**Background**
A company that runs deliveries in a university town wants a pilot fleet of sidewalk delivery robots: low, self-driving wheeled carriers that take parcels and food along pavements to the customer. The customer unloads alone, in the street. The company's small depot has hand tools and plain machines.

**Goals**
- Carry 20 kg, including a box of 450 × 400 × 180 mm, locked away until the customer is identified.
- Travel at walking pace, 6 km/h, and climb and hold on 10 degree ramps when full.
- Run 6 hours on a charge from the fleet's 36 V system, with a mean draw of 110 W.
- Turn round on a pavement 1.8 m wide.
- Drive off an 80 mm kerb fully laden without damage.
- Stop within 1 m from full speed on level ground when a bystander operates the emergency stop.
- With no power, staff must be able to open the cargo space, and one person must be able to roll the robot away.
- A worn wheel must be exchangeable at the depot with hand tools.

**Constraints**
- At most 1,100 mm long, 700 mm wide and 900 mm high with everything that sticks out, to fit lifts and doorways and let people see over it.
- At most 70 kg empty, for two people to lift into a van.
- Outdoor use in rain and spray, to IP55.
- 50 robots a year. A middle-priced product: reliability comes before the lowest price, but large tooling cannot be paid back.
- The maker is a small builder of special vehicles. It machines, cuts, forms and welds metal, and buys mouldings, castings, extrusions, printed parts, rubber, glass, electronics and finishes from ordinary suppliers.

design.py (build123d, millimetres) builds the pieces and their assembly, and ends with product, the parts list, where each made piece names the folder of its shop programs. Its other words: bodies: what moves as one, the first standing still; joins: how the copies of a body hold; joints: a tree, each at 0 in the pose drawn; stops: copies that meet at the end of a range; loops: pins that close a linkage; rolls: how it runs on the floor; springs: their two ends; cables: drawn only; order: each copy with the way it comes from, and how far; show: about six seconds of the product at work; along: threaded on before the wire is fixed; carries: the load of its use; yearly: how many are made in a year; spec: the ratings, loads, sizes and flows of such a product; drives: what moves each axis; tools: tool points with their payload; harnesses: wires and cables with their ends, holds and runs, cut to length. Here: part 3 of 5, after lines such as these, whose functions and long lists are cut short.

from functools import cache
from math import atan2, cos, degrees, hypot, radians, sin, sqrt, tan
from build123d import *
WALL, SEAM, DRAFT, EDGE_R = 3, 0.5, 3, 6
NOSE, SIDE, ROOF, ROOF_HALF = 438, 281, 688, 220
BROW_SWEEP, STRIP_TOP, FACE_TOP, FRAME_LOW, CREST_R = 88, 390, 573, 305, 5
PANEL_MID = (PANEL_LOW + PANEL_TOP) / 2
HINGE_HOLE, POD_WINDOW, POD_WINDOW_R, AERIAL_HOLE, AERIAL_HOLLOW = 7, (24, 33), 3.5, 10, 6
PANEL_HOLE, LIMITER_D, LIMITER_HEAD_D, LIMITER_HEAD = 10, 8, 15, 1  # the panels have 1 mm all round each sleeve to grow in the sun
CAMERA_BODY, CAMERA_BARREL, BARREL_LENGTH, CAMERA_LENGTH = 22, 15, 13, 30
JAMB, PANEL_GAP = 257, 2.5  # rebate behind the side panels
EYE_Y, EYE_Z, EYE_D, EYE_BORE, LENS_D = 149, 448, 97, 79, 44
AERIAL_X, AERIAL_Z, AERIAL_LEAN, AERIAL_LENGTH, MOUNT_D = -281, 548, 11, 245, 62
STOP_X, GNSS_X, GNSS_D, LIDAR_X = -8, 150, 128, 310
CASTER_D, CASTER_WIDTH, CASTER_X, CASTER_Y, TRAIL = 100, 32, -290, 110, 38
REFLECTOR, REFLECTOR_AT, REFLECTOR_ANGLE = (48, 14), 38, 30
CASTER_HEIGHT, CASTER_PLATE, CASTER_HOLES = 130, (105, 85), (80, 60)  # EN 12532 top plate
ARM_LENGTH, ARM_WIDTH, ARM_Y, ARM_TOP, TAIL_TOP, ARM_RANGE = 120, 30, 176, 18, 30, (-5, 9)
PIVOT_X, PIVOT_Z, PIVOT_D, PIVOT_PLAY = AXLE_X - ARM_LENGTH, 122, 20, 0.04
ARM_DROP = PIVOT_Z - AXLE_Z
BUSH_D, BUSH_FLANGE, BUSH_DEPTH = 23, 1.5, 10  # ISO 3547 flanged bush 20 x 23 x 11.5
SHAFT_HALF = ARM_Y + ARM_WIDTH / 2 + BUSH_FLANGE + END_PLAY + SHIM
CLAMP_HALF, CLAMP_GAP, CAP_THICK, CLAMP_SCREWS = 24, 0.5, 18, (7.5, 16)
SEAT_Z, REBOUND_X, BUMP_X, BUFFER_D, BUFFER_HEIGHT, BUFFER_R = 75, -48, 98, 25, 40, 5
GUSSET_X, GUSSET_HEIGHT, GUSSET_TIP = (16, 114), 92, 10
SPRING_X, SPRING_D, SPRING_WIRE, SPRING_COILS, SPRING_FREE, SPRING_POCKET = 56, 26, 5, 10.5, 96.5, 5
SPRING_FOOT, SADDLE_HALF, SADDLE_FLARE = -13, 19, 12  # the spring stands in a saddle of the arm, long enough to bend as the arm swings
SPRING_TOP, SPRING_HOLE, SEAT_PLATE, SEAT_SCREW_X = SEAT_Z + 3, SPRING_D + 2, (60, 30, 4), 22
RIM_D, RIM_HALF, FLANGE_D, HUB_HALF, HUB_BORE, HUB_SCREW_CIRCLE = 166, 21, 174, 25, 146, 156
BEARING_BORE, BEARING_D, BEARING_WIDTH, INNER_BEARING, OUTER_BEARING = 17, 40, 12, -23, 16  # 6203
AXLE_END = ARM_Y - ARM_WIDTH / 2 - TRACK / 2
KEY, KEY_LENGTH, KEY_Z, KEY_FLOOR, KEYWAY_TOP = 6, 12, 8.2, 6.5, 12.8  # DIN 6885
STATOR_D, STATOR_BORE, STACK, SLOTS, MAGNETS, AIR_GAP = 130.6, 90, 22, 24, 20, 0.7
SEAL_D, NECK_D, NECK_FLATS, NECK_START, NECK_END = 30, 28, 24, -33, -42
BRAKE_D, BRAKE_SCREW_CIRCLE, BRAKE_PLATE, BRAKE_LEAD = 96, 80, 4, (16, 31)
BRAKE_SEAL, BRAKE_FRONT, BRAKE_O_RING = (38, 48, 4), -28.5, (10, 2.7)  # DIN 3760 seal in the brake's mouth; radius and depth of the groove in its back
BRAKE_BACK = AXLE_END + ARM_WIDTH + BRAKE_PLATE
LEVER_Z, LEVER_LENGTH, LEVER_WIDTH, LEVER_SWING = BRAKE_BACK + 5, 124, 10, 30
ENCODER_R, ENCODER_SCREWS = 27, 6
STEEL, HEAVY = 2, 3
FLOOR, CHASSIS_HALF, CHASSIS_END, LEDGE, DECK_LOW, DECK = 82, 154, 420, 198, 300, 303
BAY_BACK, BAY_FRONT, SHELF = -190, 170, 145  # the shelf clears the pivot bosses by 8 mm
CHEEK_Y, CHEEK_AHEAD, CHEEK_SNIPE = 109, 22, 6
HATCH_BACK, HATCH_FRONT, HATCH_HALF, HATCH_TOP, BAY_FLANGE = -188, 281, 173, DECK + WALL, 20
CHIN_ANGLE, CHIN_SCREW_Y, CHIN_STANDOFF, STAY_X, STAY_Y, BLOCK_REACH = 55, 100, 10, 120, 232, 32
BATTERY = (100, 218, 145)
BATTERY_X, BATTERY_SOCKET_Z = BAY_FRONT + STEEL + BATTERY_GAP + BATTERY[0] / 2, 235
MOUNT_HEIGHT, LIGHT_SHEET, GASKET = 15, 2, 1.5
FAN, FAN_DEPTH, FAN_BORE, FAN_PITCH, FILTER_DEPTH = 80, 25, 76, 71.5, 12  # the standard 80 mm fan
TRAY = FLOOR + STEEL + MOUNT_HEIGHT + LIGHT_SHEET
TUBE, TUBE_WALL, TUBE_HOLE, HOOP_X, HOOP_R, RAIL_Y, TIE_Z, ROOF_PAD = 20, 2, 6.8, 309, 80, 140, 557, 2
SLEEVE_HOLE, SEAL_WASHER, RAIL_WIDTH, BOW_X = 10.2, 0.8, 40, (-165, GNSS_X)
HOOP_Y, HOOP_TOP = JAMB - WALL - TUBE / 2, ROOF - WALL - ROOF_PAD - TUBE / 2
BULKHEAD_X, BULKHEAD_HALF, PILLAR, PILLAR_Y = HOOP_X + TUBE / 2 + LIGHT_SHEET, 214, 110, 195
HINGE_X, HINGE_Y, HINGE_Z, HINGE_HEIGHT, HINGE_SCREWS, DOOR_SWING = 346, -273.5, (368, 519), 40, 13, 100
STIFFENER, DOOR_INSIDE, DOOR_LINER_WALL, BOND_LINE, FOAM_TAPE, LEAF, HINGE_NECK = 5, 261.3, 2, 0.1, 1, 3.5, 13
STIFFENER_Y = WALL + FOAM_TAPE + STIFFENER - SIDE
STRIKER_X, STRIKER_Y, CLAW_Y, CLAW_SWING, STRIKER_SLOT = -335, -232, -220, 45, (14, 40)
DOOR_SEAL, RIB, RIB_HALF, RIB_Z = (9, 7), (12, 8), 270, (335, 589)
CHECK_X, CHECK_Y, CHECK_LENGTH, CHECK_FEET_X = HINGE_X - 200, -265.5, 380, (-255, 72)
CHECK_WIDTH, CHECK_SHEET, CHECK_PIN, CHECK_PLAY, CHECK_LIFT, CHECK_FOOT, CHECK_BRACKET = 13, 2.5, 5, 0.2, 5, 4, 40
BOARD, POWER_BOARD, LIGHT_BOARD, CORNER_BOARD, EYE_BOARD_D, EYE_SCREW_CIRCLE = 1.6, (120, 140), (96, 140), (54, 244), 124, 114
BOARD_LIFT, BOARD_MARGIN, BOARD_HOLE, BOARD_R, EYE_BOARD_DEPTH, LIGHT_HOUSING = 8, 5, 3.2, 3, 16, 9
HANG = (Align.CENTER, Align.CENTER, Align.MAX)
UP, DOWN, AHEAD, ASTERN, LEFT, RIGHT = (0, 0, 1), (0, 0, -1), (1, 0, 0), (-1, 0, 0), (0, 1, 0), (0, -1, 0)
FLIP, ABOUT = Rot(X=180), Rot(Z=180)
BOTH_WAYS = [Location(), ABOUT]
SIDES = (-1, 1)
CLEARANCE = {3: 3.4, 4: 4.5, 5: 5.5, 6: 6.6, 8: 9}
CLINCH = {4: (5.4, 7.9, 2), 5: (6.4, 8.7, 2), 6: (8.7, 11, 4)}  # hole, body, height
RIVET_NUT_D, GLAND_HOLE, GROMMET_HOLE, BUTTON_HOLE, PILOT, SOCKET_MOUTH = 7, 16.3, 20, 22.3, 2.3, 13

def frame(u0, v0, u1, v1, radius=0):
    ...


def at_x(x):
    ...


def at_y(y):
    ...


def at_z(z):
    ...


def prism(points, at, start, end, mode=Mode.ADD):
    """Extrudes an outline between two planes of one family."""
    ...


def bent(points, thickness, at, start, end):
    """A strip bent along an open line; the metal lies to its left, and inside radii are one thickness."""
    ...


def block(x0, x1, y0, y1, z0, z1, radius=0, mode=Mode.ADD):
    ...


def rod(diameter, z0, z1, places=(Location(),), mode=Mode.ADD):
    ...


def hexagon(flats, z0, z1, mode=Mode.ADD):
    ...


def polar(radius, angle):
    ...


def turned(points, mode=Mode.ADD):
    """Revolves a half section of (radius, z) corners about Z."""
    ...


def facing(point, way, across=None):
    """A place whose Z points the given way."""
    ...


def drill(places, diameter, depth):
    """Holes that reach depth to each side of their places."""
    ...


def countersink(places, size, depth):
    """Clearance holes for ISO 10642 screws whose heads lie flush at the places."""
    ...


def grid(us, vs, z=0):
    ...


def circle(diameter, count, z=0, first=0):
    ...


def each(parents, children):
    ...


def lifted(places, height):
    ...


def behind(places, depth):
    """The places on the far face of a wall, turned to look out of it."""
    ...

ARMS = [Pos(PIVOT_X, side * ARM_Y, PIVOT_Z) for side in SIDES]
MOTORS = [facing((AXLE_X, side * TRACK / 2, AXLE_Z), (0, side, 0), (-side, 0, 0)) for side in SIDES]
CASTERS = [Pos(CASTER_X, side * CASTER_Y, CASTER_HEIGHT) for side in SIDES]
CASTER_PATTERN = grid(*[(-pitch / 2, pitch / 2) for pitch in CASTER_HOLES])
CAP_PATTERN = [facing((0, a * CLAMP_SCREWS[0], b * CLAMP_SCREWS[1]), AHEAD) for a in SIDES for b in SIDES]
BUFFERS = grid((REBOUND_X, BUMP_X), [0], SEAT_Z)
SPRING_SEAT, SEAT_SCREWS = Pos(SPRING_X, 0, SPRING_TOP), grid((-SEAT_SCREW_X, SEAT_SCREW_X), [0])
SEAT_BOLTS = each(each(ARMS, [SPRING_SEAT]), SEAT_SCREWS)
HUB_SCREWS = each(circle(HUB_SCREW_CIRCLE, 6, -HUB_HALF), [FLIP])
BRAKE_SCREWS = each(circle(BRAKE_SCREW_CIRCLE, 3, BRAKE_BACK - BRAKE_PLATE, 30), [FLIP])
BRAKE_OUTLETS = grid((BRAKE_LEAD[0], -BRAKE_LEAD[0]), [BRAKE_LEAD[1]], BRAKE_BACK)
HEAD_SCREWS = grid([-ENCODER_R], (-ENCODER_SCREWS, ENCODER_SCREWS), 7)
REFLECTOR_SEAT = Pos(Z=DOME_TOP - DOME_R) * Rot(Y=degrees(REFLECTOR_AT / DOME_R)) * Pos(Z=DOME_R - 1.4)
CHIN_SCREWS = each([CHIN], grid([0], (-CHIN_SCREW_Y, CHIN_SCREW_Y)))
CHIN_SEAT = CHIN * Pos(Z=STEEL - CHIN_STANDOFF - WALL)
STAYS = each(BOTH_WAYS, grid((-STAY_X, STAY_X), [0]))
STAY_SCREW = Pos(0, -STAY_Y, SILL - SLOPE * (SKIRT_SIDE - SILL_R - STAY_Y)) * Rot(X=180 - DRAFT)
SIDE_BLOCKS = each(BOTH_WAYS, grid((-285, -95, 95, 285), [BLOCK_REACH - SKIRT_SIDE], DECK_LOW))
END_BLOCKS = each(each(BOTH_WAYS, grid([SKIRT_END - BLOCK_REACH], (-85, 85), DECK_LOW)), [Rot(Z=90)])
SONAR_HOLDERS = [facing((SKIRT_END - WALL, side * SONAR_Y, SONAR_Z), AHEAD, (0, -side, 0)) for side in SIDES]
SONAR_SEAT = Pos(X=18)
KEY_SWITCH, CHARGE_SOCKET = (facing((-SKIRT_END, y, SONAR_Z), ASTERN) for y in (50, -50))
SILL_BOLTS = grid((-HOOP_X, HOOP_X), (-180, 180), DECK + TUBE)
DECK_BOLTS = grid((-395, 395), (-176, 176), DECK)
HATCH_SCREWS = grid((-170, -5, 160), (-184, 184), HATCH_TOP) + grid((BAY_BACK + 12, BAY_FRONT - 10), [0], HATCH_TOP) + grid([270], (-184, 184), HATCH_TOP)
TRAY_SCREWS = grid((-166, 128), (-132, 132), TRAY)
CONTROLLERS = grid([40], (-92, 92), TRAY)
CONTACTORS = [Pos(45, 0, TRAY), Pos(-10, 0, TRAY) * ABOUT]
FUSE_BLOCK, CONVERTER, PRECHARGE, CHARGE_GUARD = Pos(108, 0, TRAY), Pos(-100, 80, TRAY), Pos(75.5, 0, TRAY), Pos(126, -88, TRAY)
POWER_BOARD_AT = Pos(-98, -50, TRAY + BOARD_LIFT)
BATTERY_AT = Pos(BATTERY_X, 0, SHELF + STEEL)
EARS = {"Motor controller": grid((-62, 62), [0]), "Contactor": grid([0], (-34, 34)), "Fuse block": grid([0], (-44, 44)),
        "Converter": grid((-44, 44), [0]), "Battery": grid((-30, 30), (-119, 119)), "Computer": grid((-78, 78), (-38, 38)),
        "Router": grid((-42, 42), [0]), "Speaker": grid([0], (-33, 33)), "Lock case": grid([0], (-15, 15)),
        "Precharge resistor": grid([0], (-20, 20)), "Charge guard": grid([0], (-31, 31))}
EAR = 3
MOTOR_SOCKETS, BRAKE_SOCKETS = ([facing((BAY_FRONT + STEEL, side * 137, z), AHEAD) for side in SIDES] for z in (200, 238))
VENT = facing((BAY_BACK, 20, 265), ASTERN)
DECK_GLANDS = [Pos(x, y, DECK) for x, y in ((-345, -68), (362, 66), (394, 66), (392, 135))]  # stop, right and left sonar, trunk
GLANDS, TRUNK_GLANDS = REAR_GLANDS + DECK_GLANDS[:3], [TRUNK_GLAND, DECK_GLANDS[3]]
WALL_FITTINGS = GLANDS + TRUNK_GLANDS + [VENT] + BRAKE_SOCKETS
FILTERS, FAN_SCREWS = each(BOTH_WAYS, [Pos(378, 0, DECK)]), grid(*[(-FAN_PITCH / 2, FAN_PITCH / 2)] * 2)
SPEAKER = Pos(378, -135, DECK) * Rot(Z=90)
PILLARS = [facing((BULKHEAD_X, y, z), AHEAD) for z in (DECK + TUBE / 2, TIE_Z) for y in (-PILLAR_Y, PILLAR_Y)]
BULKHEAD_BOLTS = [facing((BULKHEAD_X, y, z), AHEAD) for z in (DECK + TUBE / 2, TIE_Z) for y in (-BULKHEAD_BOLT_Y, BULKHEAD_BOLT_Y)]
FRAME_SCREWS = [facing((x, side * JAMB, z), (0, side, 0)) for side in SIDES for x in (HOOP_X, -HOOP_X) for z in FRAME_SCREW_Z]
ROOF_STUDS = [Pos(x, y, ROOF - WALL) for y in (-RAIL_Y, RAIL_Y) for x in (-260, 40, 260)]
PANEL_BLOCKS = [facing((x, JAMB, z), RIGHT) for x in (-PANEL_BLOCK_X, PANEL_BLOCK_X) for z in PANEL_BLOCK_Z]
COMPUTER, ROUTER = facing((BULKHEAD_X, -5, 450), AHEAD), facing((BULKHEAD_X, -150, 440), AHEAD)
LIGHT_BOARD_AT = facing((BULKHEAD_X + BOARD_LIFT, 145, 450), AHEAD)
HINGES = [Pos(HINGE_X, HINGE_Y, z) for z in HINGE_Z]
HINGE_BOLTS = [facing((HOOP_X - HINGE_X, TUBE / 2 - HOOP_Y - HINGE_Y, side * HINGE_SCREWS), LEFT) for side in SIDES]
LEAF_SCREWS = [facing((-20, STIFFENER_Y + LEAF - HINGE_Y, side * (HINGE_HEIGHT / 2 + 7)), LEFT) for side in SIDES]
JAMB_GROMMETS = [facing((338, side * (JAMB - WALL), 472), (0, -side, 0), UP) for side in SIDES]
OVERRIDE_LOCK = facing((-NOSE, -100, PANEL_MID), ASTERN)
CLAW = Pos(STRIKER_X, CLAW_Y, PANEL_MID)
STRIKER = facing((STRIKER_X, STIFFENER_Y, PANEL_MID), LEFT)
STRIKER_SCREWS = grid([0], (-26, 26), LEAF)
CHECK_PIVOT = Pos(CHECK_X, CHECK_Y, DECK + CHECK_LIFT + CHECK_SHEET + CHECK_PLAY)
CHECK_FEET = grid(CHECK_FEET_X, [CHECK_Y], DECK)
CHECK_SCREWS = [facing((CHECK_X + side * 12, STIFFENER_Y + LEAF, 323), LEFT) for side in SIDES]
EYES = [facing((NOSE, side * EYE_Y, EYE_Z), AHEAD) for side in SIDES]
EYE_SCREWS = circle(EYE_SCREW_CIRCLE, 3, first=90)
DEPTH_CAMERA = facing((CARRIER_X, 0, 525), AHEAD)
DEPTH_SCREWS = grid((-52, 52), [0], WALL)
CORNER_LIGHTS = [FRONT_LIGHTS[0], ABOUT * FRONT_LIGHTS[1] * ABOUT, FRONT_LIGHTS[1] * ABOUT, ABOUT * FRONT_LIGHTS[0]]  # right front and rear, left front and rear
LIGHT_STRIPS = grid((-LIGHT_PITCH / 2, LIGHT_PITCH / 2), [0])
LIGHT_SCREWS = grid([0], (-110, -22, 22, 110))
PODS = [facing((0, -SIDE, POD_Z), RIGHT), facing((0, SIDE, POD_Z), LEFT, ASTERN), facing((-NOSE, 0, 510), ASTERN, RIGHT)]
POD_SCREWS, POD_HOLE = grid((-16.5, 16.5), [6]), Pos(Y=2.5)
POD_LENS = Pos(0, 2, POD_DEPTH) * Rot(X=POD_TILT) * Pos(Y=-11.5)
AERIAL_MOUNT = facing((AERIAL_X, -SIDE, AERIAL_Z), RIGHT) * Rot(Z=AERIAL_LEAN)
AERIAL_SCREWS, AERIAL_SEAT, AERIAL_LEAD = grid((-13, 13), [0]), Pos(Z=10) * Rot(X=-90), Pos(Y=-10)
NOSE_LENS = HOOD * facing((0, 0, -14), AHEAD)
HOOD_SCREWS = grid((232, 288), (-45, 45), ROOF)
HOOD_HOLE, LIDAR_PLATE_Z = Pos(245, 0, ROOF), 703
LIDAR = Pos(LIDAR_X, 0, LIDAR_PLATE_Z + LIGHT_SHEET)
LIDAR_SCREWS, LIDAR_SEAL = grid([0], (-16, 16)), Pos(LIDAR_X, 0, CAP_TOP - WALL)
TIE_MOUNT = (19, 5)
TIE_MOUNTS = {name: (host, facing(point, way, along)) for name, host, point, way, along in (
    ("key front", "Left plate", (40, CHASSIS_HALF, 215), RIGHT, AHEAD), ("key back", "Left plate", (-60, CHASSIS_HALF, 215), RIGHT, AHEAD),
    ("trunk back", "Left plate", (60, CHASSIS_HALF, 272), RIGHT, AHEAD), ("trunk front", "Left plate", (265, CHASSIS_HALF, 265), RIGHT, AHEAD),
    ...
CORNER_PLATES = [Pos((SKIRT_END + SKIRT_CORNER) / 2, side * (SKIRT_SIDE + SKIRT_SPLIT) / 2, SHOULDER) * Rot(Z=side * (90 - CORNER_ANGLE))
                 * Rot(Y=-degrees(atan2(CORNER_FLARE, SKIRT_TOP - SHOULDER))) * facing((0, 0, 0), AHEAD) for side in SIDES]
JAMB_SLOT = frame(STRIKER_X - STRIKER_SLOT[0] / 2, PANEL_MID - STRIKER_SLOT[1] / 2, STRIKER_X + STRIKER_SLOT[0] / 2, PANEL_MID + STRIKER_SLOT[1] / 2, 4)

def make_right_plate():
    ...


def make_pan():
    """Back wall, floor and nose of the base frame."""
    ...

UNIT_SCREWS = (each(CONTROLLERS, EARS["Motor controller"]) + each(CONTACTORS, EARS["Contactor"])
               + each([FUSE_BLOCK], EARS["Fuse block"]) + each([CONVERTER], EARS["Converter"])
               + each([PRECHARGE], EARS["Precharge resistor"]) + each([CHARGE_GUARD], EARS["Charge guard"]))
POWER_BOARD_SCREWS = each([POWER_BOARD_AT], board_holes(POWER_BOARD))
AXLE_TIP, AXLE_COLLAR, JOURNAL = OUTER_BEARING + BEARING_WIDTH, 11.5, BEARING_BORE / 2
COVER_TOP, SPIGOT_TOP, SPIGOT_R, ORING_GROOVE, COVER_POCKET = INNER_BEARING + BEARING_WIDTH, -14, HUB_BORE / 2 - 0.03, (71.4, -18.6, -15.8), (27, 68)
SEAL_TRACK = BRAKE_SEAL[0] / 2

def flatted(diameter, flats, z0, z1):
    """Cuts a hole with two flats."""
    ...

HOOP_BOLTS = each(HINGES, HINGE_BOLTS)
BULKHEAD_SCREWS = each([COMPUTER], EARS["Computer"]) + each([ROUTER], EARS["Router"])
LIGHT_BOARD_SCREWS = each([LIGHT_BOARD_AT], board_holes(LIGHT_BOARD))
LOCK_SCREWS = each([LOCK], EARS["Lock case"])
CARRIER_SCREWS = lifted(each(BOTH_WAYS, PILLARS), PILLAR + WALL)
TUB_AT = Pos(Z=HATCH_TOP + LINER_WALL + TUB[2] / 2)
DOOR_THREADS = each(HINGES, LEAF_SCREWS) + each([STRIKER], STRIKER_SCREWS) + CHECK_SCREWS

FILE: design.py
def make_clinch_nut(size):
    hole, across, high = CLINCH[size]
    with BuildPart() as nut:
        turned([(size / 2, -0.9), (hole / 2, -0.9), (hole / 2, 0), (across / 2, 0), (across / 2, high), (size / 2, high)])
    return nut.part


def make_limiter():
    """A headed steel sleeve as long as a panel is thick, so that its screw tightens on metal."""
    bore, shank, head = 2.65, LIMITER_D / 2, LIMITER_HEAD_D / 2
    with BuildPart() as sleeve:
        turned([(bore, -WALL), (shank, -WALL), (shank, 0), (head, 0), (head, LIMITER_HEAD), (bore, LIMITER_HEAD)])
    return sleeve.part


def make_pillar():
    with BuildPart() as pillar:
        hexagon(10, 0, PILLAR)
        drill([Location(), Pos(Z=PILLAR)], 4, 14)
    return pillar.part


def make_roof_stud():
    with BuildPart() as stud:
        rod(30, 0, -ROOF_PAD)
        rod(5, 0, -ROOF_PAD - 30)
        drill(circle(20, 6), 4, 3)
    return stud.part


def make_gland(bore=5.6):
    with BuildPart() as gland:
        turned([(0, -8), (8, -8), (8, 0), (7.6, 0), (7.6, 5.5), (10.6, 5.5), (10.6, 25, 5), (0, 25)])
        hexagon(19, 0, 3.5)
        drill([Location()], bore, 30)
    return gland.part


def make_vent():
    with BuildPart() as vent:
        turned([(4, -8), (8, -8), (8, 0), (9, 0), (9, 8, 2), (0, 8), (0, 6), (4, 6)])
        hexagon(19, 0, 3)
        drill([facing((0, 0, 4.5), way) for way in (AHEAD, LEFT)], 2, 10)
    return vent.part


def make_grommet(*bores):
    """Slit to each bore (x, y, diameter), so that it closes on cables that already have their plugs."""
    hole = GROMMET_HOLE / 2
    with BuildPart() as grommet:
        turned([(0, 2), (0, -5), (hole, -5), (hole + 1.2, -3), (hole, -3), (hole, 0), (13, 0), (13, 2, 1)])
        for x, y, diameter in bores:
            drill([Pos(x, y)], diameter, 6)
    return grommet.part


def make_wall_socket(thread, mouth):
    with BuildPart() as socket:
        rod(thread, 0, -9)
        hexagon(thread + 4, 0, 3)
        rod(mouth + 2, 3, SOCKET_MOUTH)
        turned(frame(mouth / 2 - 1.5, 4, mouth / 2, SOCKET_MOUTH), Mode.SUBTRACT)
    return socket.part


def make_tie_mount():
    half, height = TIE_MOUNT[0] / 2, TIE_MOUNT[1]
    with BuildPart() as mount:
        block(-half, half, -half, half, 0, 1.5, 2)
        block(-5, 5, -3, 3, 0, height)
        block(-2.5, 2.5, -3, 3, 1.5, height - 1.5, mode=Mode.SUBTRACT)
    return mount.part


def make_bush():
    with BuildPart() as bush:
        turned([(PIVOT_D / 2 + PIVOT_PLAY, BUSH_FLANGE), (PIVOT_D / 2 + PIVOT_PLAY, -BUSH_DEPTH),
                (BUSH_D / 2 - 0.4, -BUSH_DEPTH), (BUSH_D / 2 + 0.03, 1 - BUSH_DEPTH), (BUSH_D / 2 + 0.03, 0), (15, 0), (15, BUSH_FLANGE)])
    return bush.part


def make_buffer():
    with BuildPart() as buffer:
        turned([(0, -BUFFER_HEIGHT), (BUFFER_D / 2, -BUFFER_HEIGHT, BUFFER_R), (BUFFER_D / 2, 0), (3, 0), (3, 10), (0, 10)])
    return buffer.part


def make_key():
    with BuildPart() as key:
        with BuildSketch(facing((KEY_FLOOR, 0, KEY_Z), AHEAD, UP)):
            SlotOverall(KEY_LENGTH - 0.1, KEY)
        extrude(amount=KEY)
    return key.part


def make_o_ring(bore):
    with BuildPart() as ring:
        Torus(bore / 2 + 1, 1)
    return ring.part


def make_lip_seal():
    with BuildPart() as seal:
        turned([(JOURNAL, 0), (SEAL_D / 2, 0), (SEAL_D / 2, 7), (13, 7), (13, 2), (10.5, 2), (10.5, 6), (JOURNAL, 5), (JOURNAL, 4), (9.3, 2), (JOURNAL, 0.5)])
    return seal.part


def make_brake_seal():
    """Its lip faces the road's water, and runs on the hub cover's hard-anodised shoulder."""
    rim, width = BRAKE_SEAL[1] / 2, BRAKE_SEAL[2]
    with BuildPart() as seal:
        turned([(SEAL_TRACK + 0.8, 0), (rim, 0), (rim, width), (rim - 1.5, width), (rim - 1.5, 1.3), (SEAL_TRACK + 1.7, 1.3),
                (SEAL_TRACK + 1, width - 0.4), (SEAL_TRACK, width - 0.8), (SEAL_TRACK, width - 1.6)])
    return seal.part


# ================================================================ Bought units


def make_stator():
    with BuildPart() as stator:
        turned(frame(STATOR_BORE / 2, -STACK / 2, 50, STACK / 2))
        with PolarLocations(56.5, SLOTS):
            Box(15, 6, STACK)
            Box(11, 11.5, STACK + 11)
        with PolarLocations(64.5, SLOTS):
            Box(3, 14, STACK)
        rod(STATOR_D, -STACK, STACK, mode=Mode.INTERSECT)
    return stator.part


def make_magnet_ring():
    half = STACK / 2 + 1
    with BuildPart() as ring:
        turned(frame(STATOR_D / 2 + AIR_GAP, -half, HUB_BORE / 2 - 0.04, half))
        with PolarLocations(66, MAGNETS):
            Box(6, 2, 2 * half, mode=Mode.SUBTRACT)
    return ring.part


def make_encoder_head():
    with BuildPart() as head:
        block(-ENCODER_R - 6, 6 - ENCODER_R, -10, 10, COVER_TOP + 0.8, 2, 2)
        rod(3, -5, -13, HEAD_SCREWS, Mode.SUBTRACT)
    return head.part


def make_brake_body():
    """A lip seal in its mouth and an O-ring on the axle close the disc's chamber."""
    seat, floor, bore = BRAKE_SEAL[1] / 2, BRAKE_FRONT - BRAKE_SEAL[2], JOURNAL + 0.1
    groove, groove_top = BRAKE_O_RING[0], BRAKE_BACK + BRAKE_O_RING[1]
    with BuildPart() as brake:
        turned([(groove, BRAKE_BACK), (BRAKE_D / 2, BRAKE_BACK), (BRAKE_D / 2, BRAKE_FRONT, 2), (seat + 0.4, BRAKE_FRONT), (seat, BRAKE_FRONT - 0.7), (seat, floor), (20.5, floor),
                (20.5, NECK_START - 0.5), (44, NECK_START - 0.5), (44, NECK_END - 1), (bore, NECK_END - 1), (bore, groove_top), (groove, groove_top)])
        rod(7.6, 0, -BRAKE_PLATE, BRAKE_OUTLETS)  # the lead takes the front outlet, clear of the buffer; the other is blanked
        drill(BRAKE_SCREWS, 5, BRAKE_PLATE + 11)
        turned(frame(20, LEVER_Z - 0.1, 30.2, LEVER_Z + 3.1), Mode.SUBTRACT)
        gate = [tuple((Rot(Z=side * LEVER_SWING / 2) * Pos(-side * LEVER_WIDTH / 2, y)).position)[:2] for side in SIDES for y in (60, 24)[::side]]
        prism(gate, at_z, LEVER_Z - 0.1, LEVER_Z + 3.1, Mode.SUBTRACT)
    return brake.part


def make_brake_lever():
    """The brake's hand release, reached over the tyre. It latches in both places; released, its switch bars the drives."""
    with BuildPart() as lever:
        turned(frame(20.05, LEVER_Z, 30, LEVER_Z + 3))
        bent([(25, LEVER_Z), (LEVER_LENGTH, LEVER_Z), (LEVER_LENGTH, LEVER_Z + 15)], 3, at_x, -LEVER_WIDTH / 2, LEVER_WIDTH / 2)
    return lever.part


def make_brake_disc():
    with BuildPart() as disc:
        rod(84, NECK_END - 0.7, NECK_START - 0.8)
        flatted(NECK_D + 0.15, NECK_FLATS + 0.15, AXLE_END, 0)
    return disc.part


def make_reflector():
    with BuildPart() as reflector:
        with BuildSketch():
            RectangleRounded(*REFLECTOR, 4)
        extrude(amount=2)
    return reflector.part


CASTER_AXLE = facing((-TRAIL, 0, CASTER_D / 2 - CASTER_HEIGHT), LEFT)


def make_caster_plate():
    """The top plate, with the king pin and the fixed half of the ball race."""
    with BuildPart() as plate:
        block(-CASTER_PLATE[0] / 2, CASTER_PLATE[0] / 2, -CASTER_PLATE[1] / 2, CASTER_PLATE[1] / 2, -3, 0, 9)
        turned([(0, -3), (34, -3), (32, -10), (8, -10), (8, -19.2), (16, -19.2), (16, -22, 1), (0, -22)])
        drill(CASTER_PATTERN, 9, 4)
    return plate.part


def make_caster_fork():
    low, inside = CASTER_AXLE.position.Z, CASTER_WIDTH / 2 + 3
    with BuildPart() as fork:
        turned([(8.05, -10.05), (35, -10.05, 3), (35, -19.15, 2), (8.05, -19.15)])
        for side in SIDES:
            prism([(26, -19), (-27, -19), (-TRAIL - 18, low - 13, 11), (9 - TRAIL, low - 13, 11), (26, -36, 10)], at_y, side * inside, side * (inside + 3))
            with BuildSketch(CASTER_AXLE * Pos(Z=side * (inside + 3))):
                RegularPolygon(7.5, 6)
            extrude(amount=side * 5.3)
        rod(11.94, -inside, inside, [CASTER_AXLE])
    return fork.part


def make_caster_wheel():
    half = CASTER_WIDTH / 2
    side = [(6, half + 2.8), (15, half + 2.8), (17, 7, 2), (33, 7, 2), (35, half), (CASTER_D / 2, half, 11)]
    with BuildPart() as wheel:
        turned([*side, *[(p[0], -p[1], *p[2:]) for p in side[::-1]]])
    return wheel.part


def cased(name, length, width, height, hole=4.5):
    """A unit's case, on a foot with the screw holes of its ears."""
    ears = [ear.position for ear in EARS[name]]
    x, y = (max(size / 2, max(abs(tuple(ear)[k]) for ear in ears) + 6) for k, size in enumerate((length, width)))
    block(-x, x, -y, y, 0, EAR, 4)
    block(-length / 2, length / 2, -width / 2, width / 2, 0, height, 4)
    drill(EARS[name], hole, EAR + 1)
    for mouth, size in SOCKETS.get(name, {}).values():
        with Locations(mouth):
            if isinstance(size, tuple):
                Box(size[0] + 3, size[1] + 3, 8, align=HANG)
                Box(size[0] + 0.4, size[1] + 0.4, 2, align=HANG, mode=Mode.SUBTRACT)
            else:
                Cylinder(size / 2, 6, align=HANG)


def finned(length, width, height, depth, count):
    with Locations((0, 0, height)), GridLocations(length / count, 0, count, 1):
        Box(length / count - 2, width, depth, align=HANG, mode=Mode.SUBTRACT)


# Each socket's mouth in its unit, with the size of its plug or stud boss.
SOCKETS = {
    "Battery": {"main": (facing((-BATTERY[0] / 2, -15, BATTERY_SOCKET_Z - SHELF - STEEL), ASTERN), (21, 10)),
                "charge": (facing((-BATTERY[0] / 2, 20, BATTERY_SOCKET_Z - SHELF - STEEL), ASTERN), (10.2, 5.2)),
                "data": (facing((-BATTERY[0] / 2, -42, BATTERY_SOCKET_Z - SHELF - STEEL), ASTERN), (9.8, 5.7))},
    "Motor controller": {"phases": (facing((22, 0, 36), UP), (15.3, 15)), "encoder": (facing((42, 0, 36), UP, LEFT), (12.3, 5.7)),
                         "supply": (facing((-12, 0, 36), UP), (21, 10)), "can": (facing((-42, 0, 36), UP, LEFT), (14.8, 5.7))},
    "Charge guard": {"in": (facing((0, -12, 22), UP), (10.2, 15)), "out": (facing((0, 14, 22), UP), (10.2, 5.2))},
    "Contactor": {"in": (facing((0, -13, 54), UP), 12), "out": (facing((0, 13, 54), UP), 12)},
    "Fuse block": {"in": (facing((12, -26, 24), UP), 12), "minus": (facing((12, 0, 24), UP), 12), "logic minus": (facing((12, 26, 24), UP), 12),
                   "drives": (facing((-12, -26, 24), UP), 12), "drive minus": (facing((-12, 0, 24), UP), 12), "logic": (facing((-12, 26, 24), UP), 12)},
    "Converter": {"in": (facing((0, 26, 34), UP), (10.2, 15)), "out": (facing((0, -26, 34), UP), (10.2, 5.2))},
    "Computer": {"nose": (facing((-15, 52, 28), LEFT), 6.4), "rear": (facing((-55, 52, 28), LEFT), 6.4), "lidar": (facing((15, 52, 28), LEFT), (6.2, 4.2)),
                 "imu": (facing((35, 52, 28), LEFT), (7.5, 4.2)), "right": (facing((-72, 35, 42), ASTERN), 6.4), "left": (facing((55, 52, 28), LEFT), 6.4),
                 "supply": (facing((50, -52, 28), RIGHT), (6.9, 6.9)), "speaker": (facing((15, -52, 28), RIGHT), (5.8, 4.5)),
                 "lan": (facing((-45, -52, 20), RIGHT), (13.5, 13)), "depth": (facing((-72, 12, 42), ASTERN), (12, 6.5))},
    "Router": {"gnss": (facing((15, 42, 14), LEFT), 6.4), "lte": (facing((-15, 42, 14), LEFT), 6.4),
               "lan": (facing((15, -42, 14), RIGHT), (13.5, 13)), "supply": (facing((0, -20, 28), UP), (6.9, 3.9))},
}


def make_battery():
    with BuildPart() as battery:
        cased("Battery", *BATTERY, 5.5)
        for side in SIDES:
            block(side * 25 - 12, side * 25 + 12, -50, 50, BATTERY[2] - 14, BATTERY[2], 8, Mode.SUBTRACT)
        with GridLocations(BATTERY[0], BATTERY[1] + 28, 2, 2):
            Box(26, 28, 2 * EAR, mode=Mode.SUBTRACT)
    return battery.part


def make_motor_controller():
    with BuildPart() as unit:
        cased("Motor controller", 110, 70, 34)
    return unit.part


def make_contactor():
    with BuildPart() as unit:
        cased("Contactor", 40, 52, 50)
        block(-16, 16, -1, 1, 50, 62)
    return unit.part


def make_fuse_block():
    with BuildPart() as unit:
        cased("Fuse block", 44, 74, 20)
    return unit.part


def make_converter():
    with BuildPart() as unit:
        cased("Converter", 74, 74, 32)
        finned(64, 30, 32, 8, 10)
    return unit.part


def make_precharge_resistor():
    with BuildPart() as unit:
        cased("Precharge resistor", 14, 28, 14)
    return unit.part


def make_charge_guard():
    with BuildPart() as unit:
        cased("Charge guard", 24, 50, 20)
    return unit.part


def make_fan():
    with BuildPart() as fan:
        block(-FAN / 2, FAN / 2, -FAN / 2, FAN / 2, 0, FAN_DEPTH, 4)
        drill([Location()], FAN_BORE, FAN_DEPTH)
        rod(32, 2, FAN_DEPTH)
        with Locations(*circle(54, 4, FAN_DEPTH - 1.5, 45)):
            Box(26, 4, 3)
        with Locations(*each(circle(50, 7, 11), [Rot(X=40)])):
            Box(22, 14, 1.2)
        drill(FAN_SCREWS, CLEARANCE[4], FAN_DEPTH)
    return fan.part


def make_air_filter():
    half = FAN / 2 + 3
    with BuildPart() as hood:
        block(-half, half, -half, half, 0, FILTER_DEPTH, 5)
        drill([Location()], FAN_BORE, FILTER_DEPTH - 2)
        with Locations((0, 0, FILTER_DEPTH)), GridLocations(7, 0, 9, 1):
            Box(4.5, 62, 6, mode=Mode.SUBTRACT)
        drill(FAN_SCREWS, 4, FILTER_DEPTH)
    return hood.part


def make_computer():
    with BuildPart() as unit:
        cased("Computer", 140, 100, 58)
        finned(130, 100, 58, 9, 20)
    return unit.part


def make_router():
    with BuildPart() as unit:
        cased("Router", 70, 80, 26)
    return unit.part


def make_speaker():
    with BuildPart() as speaker:
        block(-12, 12, -39, 39, 0, EAR, 8)
        turned([(0, 0), (26, 0), (26, 5), (15, 14), (15, 24), (0, 24)])
        turned([(0, 0), (22, 0), (7, 10), (0, 8)], Mode.SUBTRACT)
        drill(EARS["Speaker"], 4.5, 4)
    return speaker.part


def make_depth_camera():
    with BuildPart() as camera:
        block(-60, 60, -14, 14, -22, 0, 12)
        drill(grid((-33, -11, 11, 33), [0]), 12, 1.5)
        drill(DEPTH_SCREWS, 3, WALL + 8)
    return camera.part


def make_camera():
    with BuildPart() as camera:
        turned([(0, 0.8), (5.5, 0.8, 2), (5.5, -1.5), (CAMERA_BARREL / 2, -1.5), (CAMERA_BARREL / 2, -BARREL_LENGTH), (0, -BARREL_LENGTH)])
        block(-CAMERA_BODY / 2, CAMERA_BODY / 2, -CAMERA_BODY / 2, CAMERA_BODY / 2, -CAMERA_LENGTH, -BARREL_LENGTH, 2)
    return camera.part


def make_eye_lens():
    with BuildPart() as lens:
        turned([(0, 0), (LENS_D / 2, 0), (LENS_D / 2, 23, 20), (0, 23)])
    return lens.part

def make_lidar():
    with BuildPart() as lidar:
        block(-22.5, 22.5, -22.5, 22.5, 0, 15, 8)
        turned([(0, 15), (22, 15), (22, 28), (16, 45, 10), (0, 45)])
        drill(LIDAR_SCREWS, 3, 9)
    return lidar.part


def make_imu():
    with BuildPart() as imu:
        block(-12, 12, -20, 20, -LIGHT_SHEET - 2, -LIGHT_SHEET, 3)
        block(-12, 12, -11, 11, -LIGHT_SHEET - 9, -LIGHT_SHEET)
        drill(LIDAR_SCREWS, 3.4, 9)
    return imu.part


def make_gnss_aerial():
    with BuildPart() as aerial:
        turned([(0, -14), (8, -14), (8, 0), (GNSS_D / 2, 0), (GNSS_D / 2, 5, 4), (30, 9, 100), (0, 9)])
    return aerial.part


def make_whip_aerial():
    with BuildPart() as whip:
        turned([(0, AERIAL_HOLLOW), (4.5, AERIAL_HOLLOW), (4.5, 0), (6, 0), (6.5, 0.5), (6.5, 62), (4.5, 72), (3.5, AERIAL_LENGTH, 3), (0, AERIAL_LENGTH)])
    return whip.part


def make_sonar():
    with BuildPart() as sonar:
        turned([(0, 0), (8, 0), (8, -12), (10, -12), (10, -20), (0, -20)])
    return sonar.part


BUTTON_DEPTH = 30


def panel_unit(head):
    """A unit for a 22.3 mm panel hole (IEC 60947-5-1)."""
    turned([(0, -BUTTON_DEPTH), (9.5, -BUTTON_DEPTH), (9.5, -14), (11, -14), (11, 0), *head])


def make_stop_button():
    with BuildPart() as button:
        panel_unit([(13, 0), (13, 2), (8, 4), (8, 9), (15, 15), (15, 20, 3), (0, 21)])
    return button.part


def make_key_switch():
    with BuildPart() as switch:
        panel_unit([(14, 0), (14, 4, 2), (0, 4)])
        block(-1, 1, -5, 5, -4, 5, mode=Mode.SUBTRACT)
    return switch.part


def make_charge_socket():
    with BuildPart() as socket:
        panel_unit([(15, 0), (15, 4), (14, 4), (14, 4.5), (15, 4.5), (15, 7, 2), (0, 7)])
        block(-7, 7, -18, -12, 1, 7, 1)
        block(-5, 5, 12, 19, 5, 7, 2)
    return socket.part


KNUCKLE, WEB_ANGLES = 4, (115, 145)


def make_hinge_post_leaf():
    """The fixed leaf with the pin."""
    half, seat = HINGE_HEIGHT / 2, -JAMB - HINGE_Y
    back = HOOP_X - HINGE_X - 8
    with BuildPart() as leaf:
        prism([(back, seat), (back, seat - 9), (-12, seat - 9), *[polar(5.2, angle) for angle in WEB_ANGLES[::-1]], polar(15, WEB_ANGLES[0]), (-10, seat)], at_z, -half, half)
        prism([polar(KNUCKLE - 0.5, 220), polar(KNUCKLE - 0.5, 60), polar(9, WEB_ANGLES[0]), (-12, seat - 9)], at_z, -8, 8)
        rod(2 * KNUCKLE, -8, 8)
        rod(4.94, -half, half)
        rod(5, -TUBE, -TUBE - 13, HINGE_BOLTS, Mode.SUBTRACT)
    return leaf.part


def make_hinge_door_leaf():
    half, seat = HINGE_HEIGHT / 2, STIFFENER_Y - HINGE_Y
    with BuildPart() as leaf:
        prism([(-28, seat), (0.3 - HINGE_NECK, seat), (0.3 - HINGE_NECK, -1), (-1, 0.5 - KNUCKLE), (0, 0), (-3, 1.5), (-12, seat + LEAF), (-28, seat + LEAF)], at_z, -half, half)
        block(-28, -12, seat, seat + LEAF, -half - 14, half + 14)
        rod(2 * KNUCKLE, -half, half)
        block(-9, 9, -9, 9, -8.1, 8.1, mode=Mode.SUBTRACT)
        drill([Location()], 5, half)
        countersink(LEAF_SCREWS, 4, 5)
    return leaf.part


def check_slider(angle):
    """The x of the stay's sliding pin, with the door open by an angle."""
    pivot = (Pos(HINGE_X, HINGE_Y) * Rot(Z=angle) * Pos(CHECK_X - HINGE_X, CHECK_Y - HINGE_Y)).position
    return pivot.X - sqrt(CHECK_LENGTH ** 2 - (pivot.Y - CHECK_Y) ** 2)


def make_door_stay_track():
    """It bridges a screw of the skirt. The front end of its slot stops the door."""
    back, front = check_slider(0) - 3, check_slider(DOOR_SWING) - CHECK_PLAY / 2
    sides, under = (CHECK_Y - CHECK_WIDTH / 2, CHECK_Y + CHECK_WIDTH / 2), DECK + CHECK_LIFT
    with BuildPart() as track:
        block(CHECK_FEET_X[0] - 8, CHECK_FEET_X[1] + 8, *sides, DECK, DECK + CHECK_FOOT, 3)
        block(back - 12, front + 12, *sides, DECK, under + CHECK_SHEET)
        block(back - 6, front + 6, *sides, DECK, under, mode=Mode.SUBTRACT)
        with BuildSketch(Pos((back + front) / 2, CHECK_Y, under)):
            SlotCenterToCenter(front - back, CHECK_PIN + CHECK_PLAY)
        extrude(amount=CHECK_SHEET, mode=Mode.SUBTRACT)
        drill(CHECK_FEET, CLEARANCE[5], CHECK_FOOT)
    return track.part


def stay_rivet(place):
    """It hangs from the place through the next strip, and its head keeps that strip on."""
    grip = CHECK_SHEET + 2 * CHECK_PLAY
    rod(CHECK_PIN, 0, -grip, [place])
    rod(2 * CHECK_PIN, -grip, -grip - 1.2, [place])


def make_door_stay_arm():
    with BuildPart() as arm:
        with BuildSketch(Pos(X=-CHECK_LENGTH / 2)):
            SlotCenterToCenter(CHECK_LENGTH, CHECK_WIDTH - 2)
        extrude(amount=CHECK_SHEET)
        drill([Location()], CHECK_PIN + CHECK_PLAY, CHECK_SHEET)
        stay_rivet(Pos(X=-CHECK_LENGTH))
    return arm.part


def make_door_stay_bracket():
    pin = CHECK_PIVOT * Pos(Z=CHECK_SHEET + CHECK_PLAY)
    low, top, face, toe = pin.position.Z, RIB_Z[0] - RIB[0] / 2 - 0.3, STIFFENER_Y + LEAF, CHECK_Y + CHECK_PIN
    with BuildPart() as bracket:
        prism([(STIFFENER_Y, low), (toe, low), (toe, low + CHECK_SHEET), (face, low + CHECK_SHEET, 1), (face, top), (STIFFENER_Y, top)],
              at_x, CHECK_X - CHECK_BRACKET / 2, CHECK_X + CHECK_BRACKET / 2)
        stay_rivet(pin)
        countersink(CHECK_SCREWS, 4, 5)
    return bracket.part


def make_striker():
    reach = STRIKER_Y - STIFFENER_Y
    with BuildPart() as striker:
        block(-9, 9, -34, 34, 0, LEAF, 4)
        with BuildLine(Plane.YZ) as loop:
            FilletPolyline((-14, 2), (-14, reach), (14, reach), (14, 2), radius=5)
        with BuildSketch(Pos(0, -14, 2)):
            Circle(3)
        sweep(path=loop.line)
        countersink(STRIKER_SCREWS, 4, 5)
    return striker.part


def make_lock_case():
    """Open only to the striker's slot in the jamb, on which its gasket seals."""
    front, back = WALL + 1 - JAMB, STRIKER_X - 34
    with BuildPart() as case:
        block(-BULKHEAD_X - EAR, -BULKHEAD_X, -212, -178, PANEL_MID - 22, PANEL_MID + 22)
        block(back, -BULKHEAD_X, -212, -170, PANEL_MID - 8, PANEL_MID + 8)
        prism([(-BULKHEAD_X, -206), (back, -206), (back, front + 10, 2), (back + 10, front, 2), (-BULKHEAD_X, front)], at_z, PANEL_MID - 27, PANEL_MID + 27)
        prism([(STRIKER_X + 9, CLAW_Y + 12), (back + 2, CLAW_Y + 12), (back + 2, front + 1.5, 22), (STRIKER_X + 9, front + 1.5)], at_z, PANEL_MID - 2.6, PANEL_MID + 2.6, Mode.SUBTRACT)
        prism(JAMB_SLOT, at_y, front, STRIKER_Y + 4.5, Mode.SUBTRACT)
        rod(4.94, -3, 3, [CLAW])
        drill(LOCK_SCREWS, 4.5, 4)
    return case.part


def make_lock_claw():
    """The striker pushes its 30 degree ramp aside, and it springs back behind it. Its face is square to the pull, which cannot turn it."""
    face = STRIKER_Y - CLAW_Y - 3
    with BuildPart() as claw:
        rod(14, -2.5, 2.5)
        prism([(-11, -2, 6), (-11, face - 14, 4), (-4, face - 14, 1), (4, face, 0.5), (-5, face, 2), (-5, -4), (0, 0), (-4, 5)], at_z, -2.5, 2.5)
        drill([Location()], 5, 3)
    return claw.part


# ================================================================ Where each copy stands

HERE = [Location()]
WHEELS = each(MOTORS, [Rot(Z=REFLECTOR_ANGLE)])
BEARINGS = [Pos(Z=INNER_BEARING), Pos(Z=OUTER_BEARING)]
SHAFT_AT = facing((PIVOT_X, 0, PIVOT_Z), LEFT)
SHAFT_ENDS = [facing((PIVOT_X, side * SHAFT_HALF, PIVOT_Z), (0, side, 0)) for side in SIDES]
CAMERAS = each(PODS, [POD_LENS]) + [NOSE_LENS]

PLACES = {
    # Base frame
    "Pan": HERE,
    "Right plate": HERE,
    "Left plate": HERE,
    "Cross wall": HERE,
    "Battery shelf": HERE,
    "Caster beam": HERE,
    "Tail bar": [ABOUT * CHIN_SEAT],
    "Skirt stay": STAYS,
    "Spring bracket": ARMS,
    "Bracket gusset": [Pos(PIVOT_X + x, side * (CHASSIS_HALF + STEEL), PIVOT_Z + SPRING_TOP) * turn for side, turn in zip(SIDES, BOTH_WAYS[::-1]) for x in GUSSET_X],
    "Spring spigot": each(ARMS, [SPRING_SEAT]),
    "Pivot boss": [facing((PIVOT_X, side * (ARM_Y - ARM_WIDTH / 2 - BUSH_FLANGE), PIVOT_Z), (0, -side, 0)) for side in SIDES],
    "Pivot cheek": [Pos(Y=side * CHEEK_Y) for side in SIDES],
    "Ledge nut": behind(SILL_BOLTS, TUBE + WALL + STEEL) + behind(DECK_BOLTS, WALL + STEEL),
    "Hatch nut": behind(HATCH_SCREWS, HATCH_TOP - DECK_LOW + STEEL),
    "Shelf nut": behind(each([BATTERY_AT], EARS["Battery"]), STEEL),
    "Stay nut": behind(each(STAYS, [STAY_SCREW]), WALL + STEEL),
    "Buffer nut": lifted(each(ARMS, BUFFERS), HEAVY),
    "Seat nut": behind(SEAT_BOLTS, HEAVY),
    "Chin standoff": lifted(each(BOTH_WAYS, CHIN_SCREWS), -WALL - CHIN_STANDOFF),
    "Chin pad": lifted(each(BOTH_WAYS, CHIN_SCREWS), -WALL),
    "Seam sealer": [Pos(x, side * CHASSIS_HALF, DECK_LOW) * turn for side, turn in zip(SIDES, BOTH_WAYS[::-1]) for x in (BAY_BACK + 12, BAY_FRONT - 10)],
    # Casters
    "Caster plate": CASTERS,
    "Caster fork": CASTERS,
    "Caster wheel": each(CASTERS, [CASTER_AXLE]),
    "Caster bolt": lifted(each(CASTERS, CASTER_PATTERN), HEAVY),
    "Caster nut": behind(each(CASTERS, CASTER_PATTERN), 3),
    # Suspension
    "Cross shaft": [SHAFT_AT],
    "Swing arm": ARMS,
    "Arm bush": each(ARMS, [facing((0, side * ARM_WIDTH / 2, 0), (0, side, 0)) for side in SIDES]),
    "Arm shim": SHAFT_ENDS,
    "Shaft washer": SHAFT_ENDS,
    "Shaft screw": lifted(SHAFT_ENDS, 2.5),
    "Suspension spring": each(ARMS, [Pos(SPRING_X, 0, SPRING_FOOT)]),
    "Spring seat": each(ARMS, [SPRING_SEAT]),
    "Seat screw": lifted(SEAT_BOLTS, SEAT_PLATE[2]),
    "Buffer": each(ARMS, BUFFERS),
    # Hub motors
    "Axle": MOTORS,
    "Axle plug": MOTORS,
    "Stator key": MOTORS,
    "Stator carrier": MOTORS,
    "Stator": MOTORS,
    "Magnet ring": WHEELS,
    "Encoder head": MOTORS,
    "Encoder ring": WHEELS,
    "Encoder screw": each(MOTORS, HEAD_SCREWS),
    "Bearing inner ring": each(MOTORS, BEARINGS),
    "Bearing outer ring": each(MOTORS, BEARINGS),
    "Wave washer": MOTORS,
    "Hub shell": WHEELS,
    "Hub cover": WHEELS,
    "Hub screw": each(WHEELS, HUB_SCREWS),
    "Hub O-ring": lifted(WHEELS, sum(ORING_GROOVE[1:]) / 2),
    "Lip seal": lifted(WHEELS, INNER_BEARING - 8),
    "Brake body": MOTORS,
    "Brake disc": WHEELS,
    "Brake lever": each(MOTORS, [Rot(Z=-LEVER_SWING / 2)]),
    "Brake seal": lifted(MOTORS, BRAKE_FRONT - BRAKE_SEAL[2]),
    "Brake O-ring": lifted(MOTORS, BRAKE_BACK + BRAKE_O_RING[1] / 2),
    "Brake plate": MOTORS,
    "Brake screw": each(MOTORS, BRAKE_SCREWS),
    "Axle cap": each(ARMS, [Pos(ARM_LENGTH, 0, -ARM_DROP)]),
    "Cap screw": each(ARMS, each([Pos(ARM_LENGTH + CAP_THICK, 0, -ARM_DROP)], CAP_PATTERN)),
    "Tyre": WHEELS,
    "Wheel cover": WHEELS,
    "Reflector": each(WHEELS, [REFLECTOR_SEAT]),
    # Electronics bay
    "Electronics tray": HERE,
    "Tray mount": lifted(TRAY_SCREWS, -LIGHT_SHEET - MOUNT_HEIGHT),
    "Tray screw": TRAY_SCREWS + behind(TRAY_SCREWS, TRAY - FLOOR),
    "Tray nut": behind(UNIT_SCREWS, LIGHT_SHEET),
    "Tray standoff": lifted(POWER_BOARD_SCREWS, -BOARD_LIFT - LIGHT_SHEET),
    "Motor controller": CONTROLLERS,
    "Contactor": CONTACTORS,
    "Fuse block": [FUSE_BLOCK],
    "Converter": [CONVERTER],
    "Precharge resistor": [PRECHARGE],
    "Charge guard": [CHARGE_GUARD],
    "Unit screw": lifted(UNIT_SCREWS, EAR),
    "Power board": [POWER_BOARD_AT],
    "Power board screw": lifted(POWER_BOARD_SCREWS, BOARD),
    "Battery": [BATTERY_AT],
    "Battery gasket": [Pos(X=BAY_FRONT + STEEL)],
    "Battery screw": lifted(each([BATTERY_AT], EARS["Battery"]), EAR),
    "Gland seal": WALL_FITTINGS,
    "Gland": lifted(GLANDS, SEAL_WASHER),
    "Trunk gland": lifted(TRUNK_GLANDS, SEAL_WASHER),
    "Vent": lifted([VENT], SEAL_WASHER),
    "Gland nut": [behind([place], WALL if place in DECK_GLANDS else STEEL)[0] for place in WALL_FITTINGS],
    "Brake socket": lifted(BRAKE_SOCKETS, SEAL_WASHER),
    "Motor socket seal": MOTOR_SOCKETS,
    "Motor socket": lifted(MOTOR_SOCKETS, SEAL_WASHER),
    "Motor socket nut": behind(MOTOR_SOCKETS, STEEL),
    "Tie mount": [place for _, place in TIE_MOUNTS.values()],
    # Skirt and deck
    "Deck": HERE,
    "Lock washer": DECK_BOLTS,
    "Deck bolt": lifted(DECK_BOLTS, 2),
    "Deck gasket": [Pos(Z=DECK)],
    "Air filter": behind(FILTERS, WALL),
    "Fan": FILTERS[:1],
    "Fan screw": lifted(each(FILTERS[:1], FAN_SCREWS), FAN_DEPTH),
    "Filter screw": each(FILTERS[1:], FAN_SCREWS),
    "Speaker": [SPEAKER],
    "Speaker nut": behind(each([SPEAKER], EARS["Speaker"]), WALL),
    "Speaker screw": lifted(each([SPEAKER], EARS["Speaker"]), EAR),
    "Hatch": HERE,
    "Hatch gasket": HERE,
    "Hatch screw": HATCH_SCREWS,
    "Right skirt": HERE,
    "Left skirt": HERE,
    "Front skirt": HERE,
    "Rear skirt": [ABOUT],
    "Corner plate": lifted([CORNER_PLATES[0], ABOUT * CORNER_PLATES[1], CORNER_PLATES[1], ABOUT * CORNER_PLATES[0]], BOND_LINE),
    "Skirt block": SIDE_BLOCKS + END_BLOCKS,
    "Skirt insert": SIDE_BLOCKS + END_BLOCKS,
    "Skirt sleeve": each(STAYS, [STAY_SCREW]),
    "Skirt screw": lifted(SIDE_BLOCKS, WALL) + lifted(each(STAYS, [STAY_SCREW]), LIMITER_HEAD),
    "End skirt sleeve": each(BOTH_WAYS, CHIN_SCREWS),
    "End skirt screw": lifted(END_BLOCKS, WALL) + lifted(each(BOTH_WAYS, CHIN_SCREWS), LIMITER_HEAD),
    "Sonar holder": each(BOTH_WAYS, SONAR_HOLDERS),
    "Sonar": each(each(BOTH_WAYS, SONAR_HOLDERS), [SONAR_SEAT]),
    "Socket seal": [KEY_SWITCH, CHARGE_SOCKET, OVERRIDE_LOCK],
    "Key switch": lifted([KEY_SWITCH], 1.5),
    "Charge socket": lifted([CHARGE_SOCKET], 1.5),
    "Socket nut": behind([KEY_SWITCH, CHARGE_SOCKET, OVERRIDE_LOCK], WALL),
    # Upper frame
    "Front hoop": HERE,
    "Rear hoop": HERE,
    "Sill tube": each(BOTH_WAYS, [Pos(HOOP_X, 0, DECK + TUBE / 2)]),
    "Tie tube": each(BOTH_WAYS, [Pos(HOOP_X, 0, TIE_Z)]),
    "Roof rail": each(grid([0], (-RAIL_Y, RAIL_Y), HOOP_TOP), [Rot(Z=90)]),
    "Stop bridge": [Pos(STOP_X, 0, ROOF - WALL)],
    "Roof bow": grid(BOW_X, [0], ROOF - WALL),
    "Rivet nut": lifted(each(BOTH_WAYS, BULKHEAD_BOLTS), -LIGHT_SHEET) + lifted(FRAME_SCREWS, -WALL),
    "Crush sleeve": SILL_BOLTS + HOOP_BOLTS + behind(ROOF_STUDS, ROOF_PAD + TUBE) + behind(each(BOTH_WAYS, PILLARS), TUBE + LIGHT_SHEET),
    "Sill bolt": SILL_BOLTS,
    "Front bulkhead": HERE,
    "Rear bulkhead": HERE,
    "Bulkhead nut": behind(BULKHEAD_SCREWS, LIGHT_SHEET),
    "Bulkhead standoff": lifted(LIGHT_BOARD_SCREWS, -BOARD_LIFT - LIGHT_SHEET),
    "Bulkhead bolt": each(BOTH_WAYS, BULKHEAD_BOLTS),
    "Pillar": each(BOTH_WAYS, PILLARS),
    "Pillar bolt": behind(each(BOTH_WAYS, PILLARS), TUBE + LIGHT_SHEET),
    "Computer": [COMPUTER],
    "Router": [ROUTER],
    "Computer screw": lifted(BULKHEAD_SCREWS, EAR),
    "Light board": [LIGHT_BOARD_AT],
    "Light board screw": lifted(LIGHT_BOARD_SCREWS, BOARD),
    "Liner end": BOTH_WAYS,
    "Liner floor": [Pos(Z=HATCH_TOP)],
    "Cargo tub": [TUB_AT],
    # Sides and door
    "Right frame": HERE,
    "Left frame": HERE,
    "Frame sleeve": FRAME_SCREWS,
    "Frame screw": lifted(FRAME_SCREWS, LIMITER_HEAD),
    "Seam gasket": [Pos(Y=side * ROOF_HALF) * turn for side in SIDES for turn in BOTH_WAYS],
    "Corner lens": each(CORNER_LIGHTS[::2], LIGHT_STRIPS[:1]),
    "Tail lens": each(CORNER_LIGHTS[1::2], LIGHT_STRIPS[:1]),
    "Indicator lens": each(CORNER_LIGHTS, LIGHT_STRIPS[1:]),
    "Corner housing": CORNER_LIGHTS,
    "Corner board": lifted(CORNER_LIGHTS, -WALL - LIGHT_HOUSING - BOARD),
    "Corner screw": behind(each(CORNER_LIGHTS, LIGHT_SCREWS), WALL + LIGHT_HOUSING + BOARD),
    "Left panel": HERE,
    "Panel block": PANEL_BLOCKS,
    "Panel insert": PANEL_BLOCKS,
    "Panel sleeve": lifted(PANEL_BLOCKS, WALL),
    "Panel screw": lifted(PANEL_BLOCKS, WALL + LIMITER_HEAD),
    "Door skin": HERE,
    "Door tape": HERE,
    "Door stiffener": HERE,
    "Door rib": [Pos(0, STIFFENER_Y + BOND_LINE + RIB[1] / 2, z) for z in RIB_Z],
    "Door liner": HERE,
    "Door seal": HERE,
    "Hinge post leaf": HINGES,
    "Hinge door leaf": HINGES,
    "Hinge bolt": HOOP_BOLTS,
    "Door stay track": HERE,
    "Door stay arm": [CHECK_PIVOT],
    "Door stay bracket": HERE,
    "Track nut": behind(CHECK_FEET, WALL),
    "Track screw": lifted(CHECK_FEET, CHECK_FOOT),
    "Door screw": DOOR_THREADS,
    "Striker": [STRIKER],
    "Lock case": HERE,
    "Lock claw": [CLAW],
    "Lock gasket": HERE,
    "Lock nut": behind(LOCK_SCREWS, LIGHT_SHEET),
    "Lock screw": lifted(LOCK_SCREWS, EAR),
    "Door grommet": JAMB_GROMMETS[:1],
    "Panel grommet": JAMB_GROMMETS[1:],
    "Camera pod": PODS,
    "Camera": CAMERAS,
    "Pod screw": behind(each(PODS, POD_SCREWS), WALL),
    "Aerial mount": [AERIAL_MOUNT],
    "Whip aerial": [AERIAL_MOUNT * AERIAL_SEAT],
    "Aerial screw": behind(each([AERIAL_MOUNT], AERIAL_SCREWS), WALL),
    # Roof
    "Roof": HERE,
    "Roof stud": ROOF_STUDS,
    "Roof washer": behind(ROOF_STUDS, ROOF_PAD + TUBE),
    "Roof nut": behind(ROOF_STUDS, ROOF_PAD + TUBE + 1),
    "Roof bead": each(BOTH_WAYS, [Pos(Y=-ROOF_HALF)]),
    "Stop seal": [Pos(STOP_X, 0, ROOF)],
    "Stop button": [Pos(STOP_X, 0, ROOF + SEAL_WASHER)],
    "Stop nut": behind([Pos(STOP_X, 0, ROOF)], WALL + LIGHT_SHEET),
    "GNSS aerial": [Pos(GNSS_X, 0, ROOF)],
    "GNSS nut": behind([Pos(GNSS_X, 0, ROOF)], WALL + LIGHT_SHEET),
    "Roof grommet": behind([HOOD_HOLE], WALL),
    "Sensor housing": HERE,
    "Hood bead": HERE,
    "Sensor cap": HERE,
    "Hood insert": behind(HOOD_SCREWS, ROOF - LIDAR_PLATE_Z - LIGHT_SHEET),
    "Hood screw": behind(HOOD_SCREWS, WALL),
    "Lidar plate": HERE,
    "Lidar": [LIDAR],
    "Lidar O-ring": [LIDAR_SEAL],
    "IMU": [LIDAR],
    "Lidar screw": behind(each([LIDAR], LIDAR_SCREWS), LIGHT_SHEET + 2),
    # Face and tail
    "Face carrier": HERE,
    "Rear carrier": HERE,
    "Carrier screw": CARRIER_SCREWS,
    "Eye ring": EYES,
    "Eye bezel": EYES,
    "Eye lens": lifted(EYES, 8),
    "Eye board": lifted(EYES, -EYE_BOARD_DEPTH - BOARD),
    "Eye standoff": behind(each(EYES, EYE_SCREWS), WALL + FOAM_TAPE),
    "Eye screw": behind(each(EYES, EYE_SCREWS), EYE_BOARD_DEPTH + BOARD),
    "Depth camera": [DEPTH_CAMERA],
    "Depth camera screw": each([DEPTH_CAMERA], DEPTH_SCREWS),
    "Panel tape": BOTH_WAYS,
    "Eye seal": lifted(EYES, -WALL - FOAM_TAPE),
    "Seam strip": [Pos(NOSE, 0, STRIP_TOP), *each(BOTH_WAYS, [Pos(NOSE, 0, FACE_TOP + SEAM)])],
    "Face window": HERE,
    "Front strip": HERE,
    "Rear panel": HERE,
    "Override lock": lifted([OVERRIDE_LOCK], 1.5),
}


def put(name, part):
    return [place * part for place in PLACES[name]]


if __name__ == "__main__":
    assembly = Compound(children=[
        *put("Pan", make_pan()),  # Pan
        *put("Right plate", make_right_plate()),  # Right plate
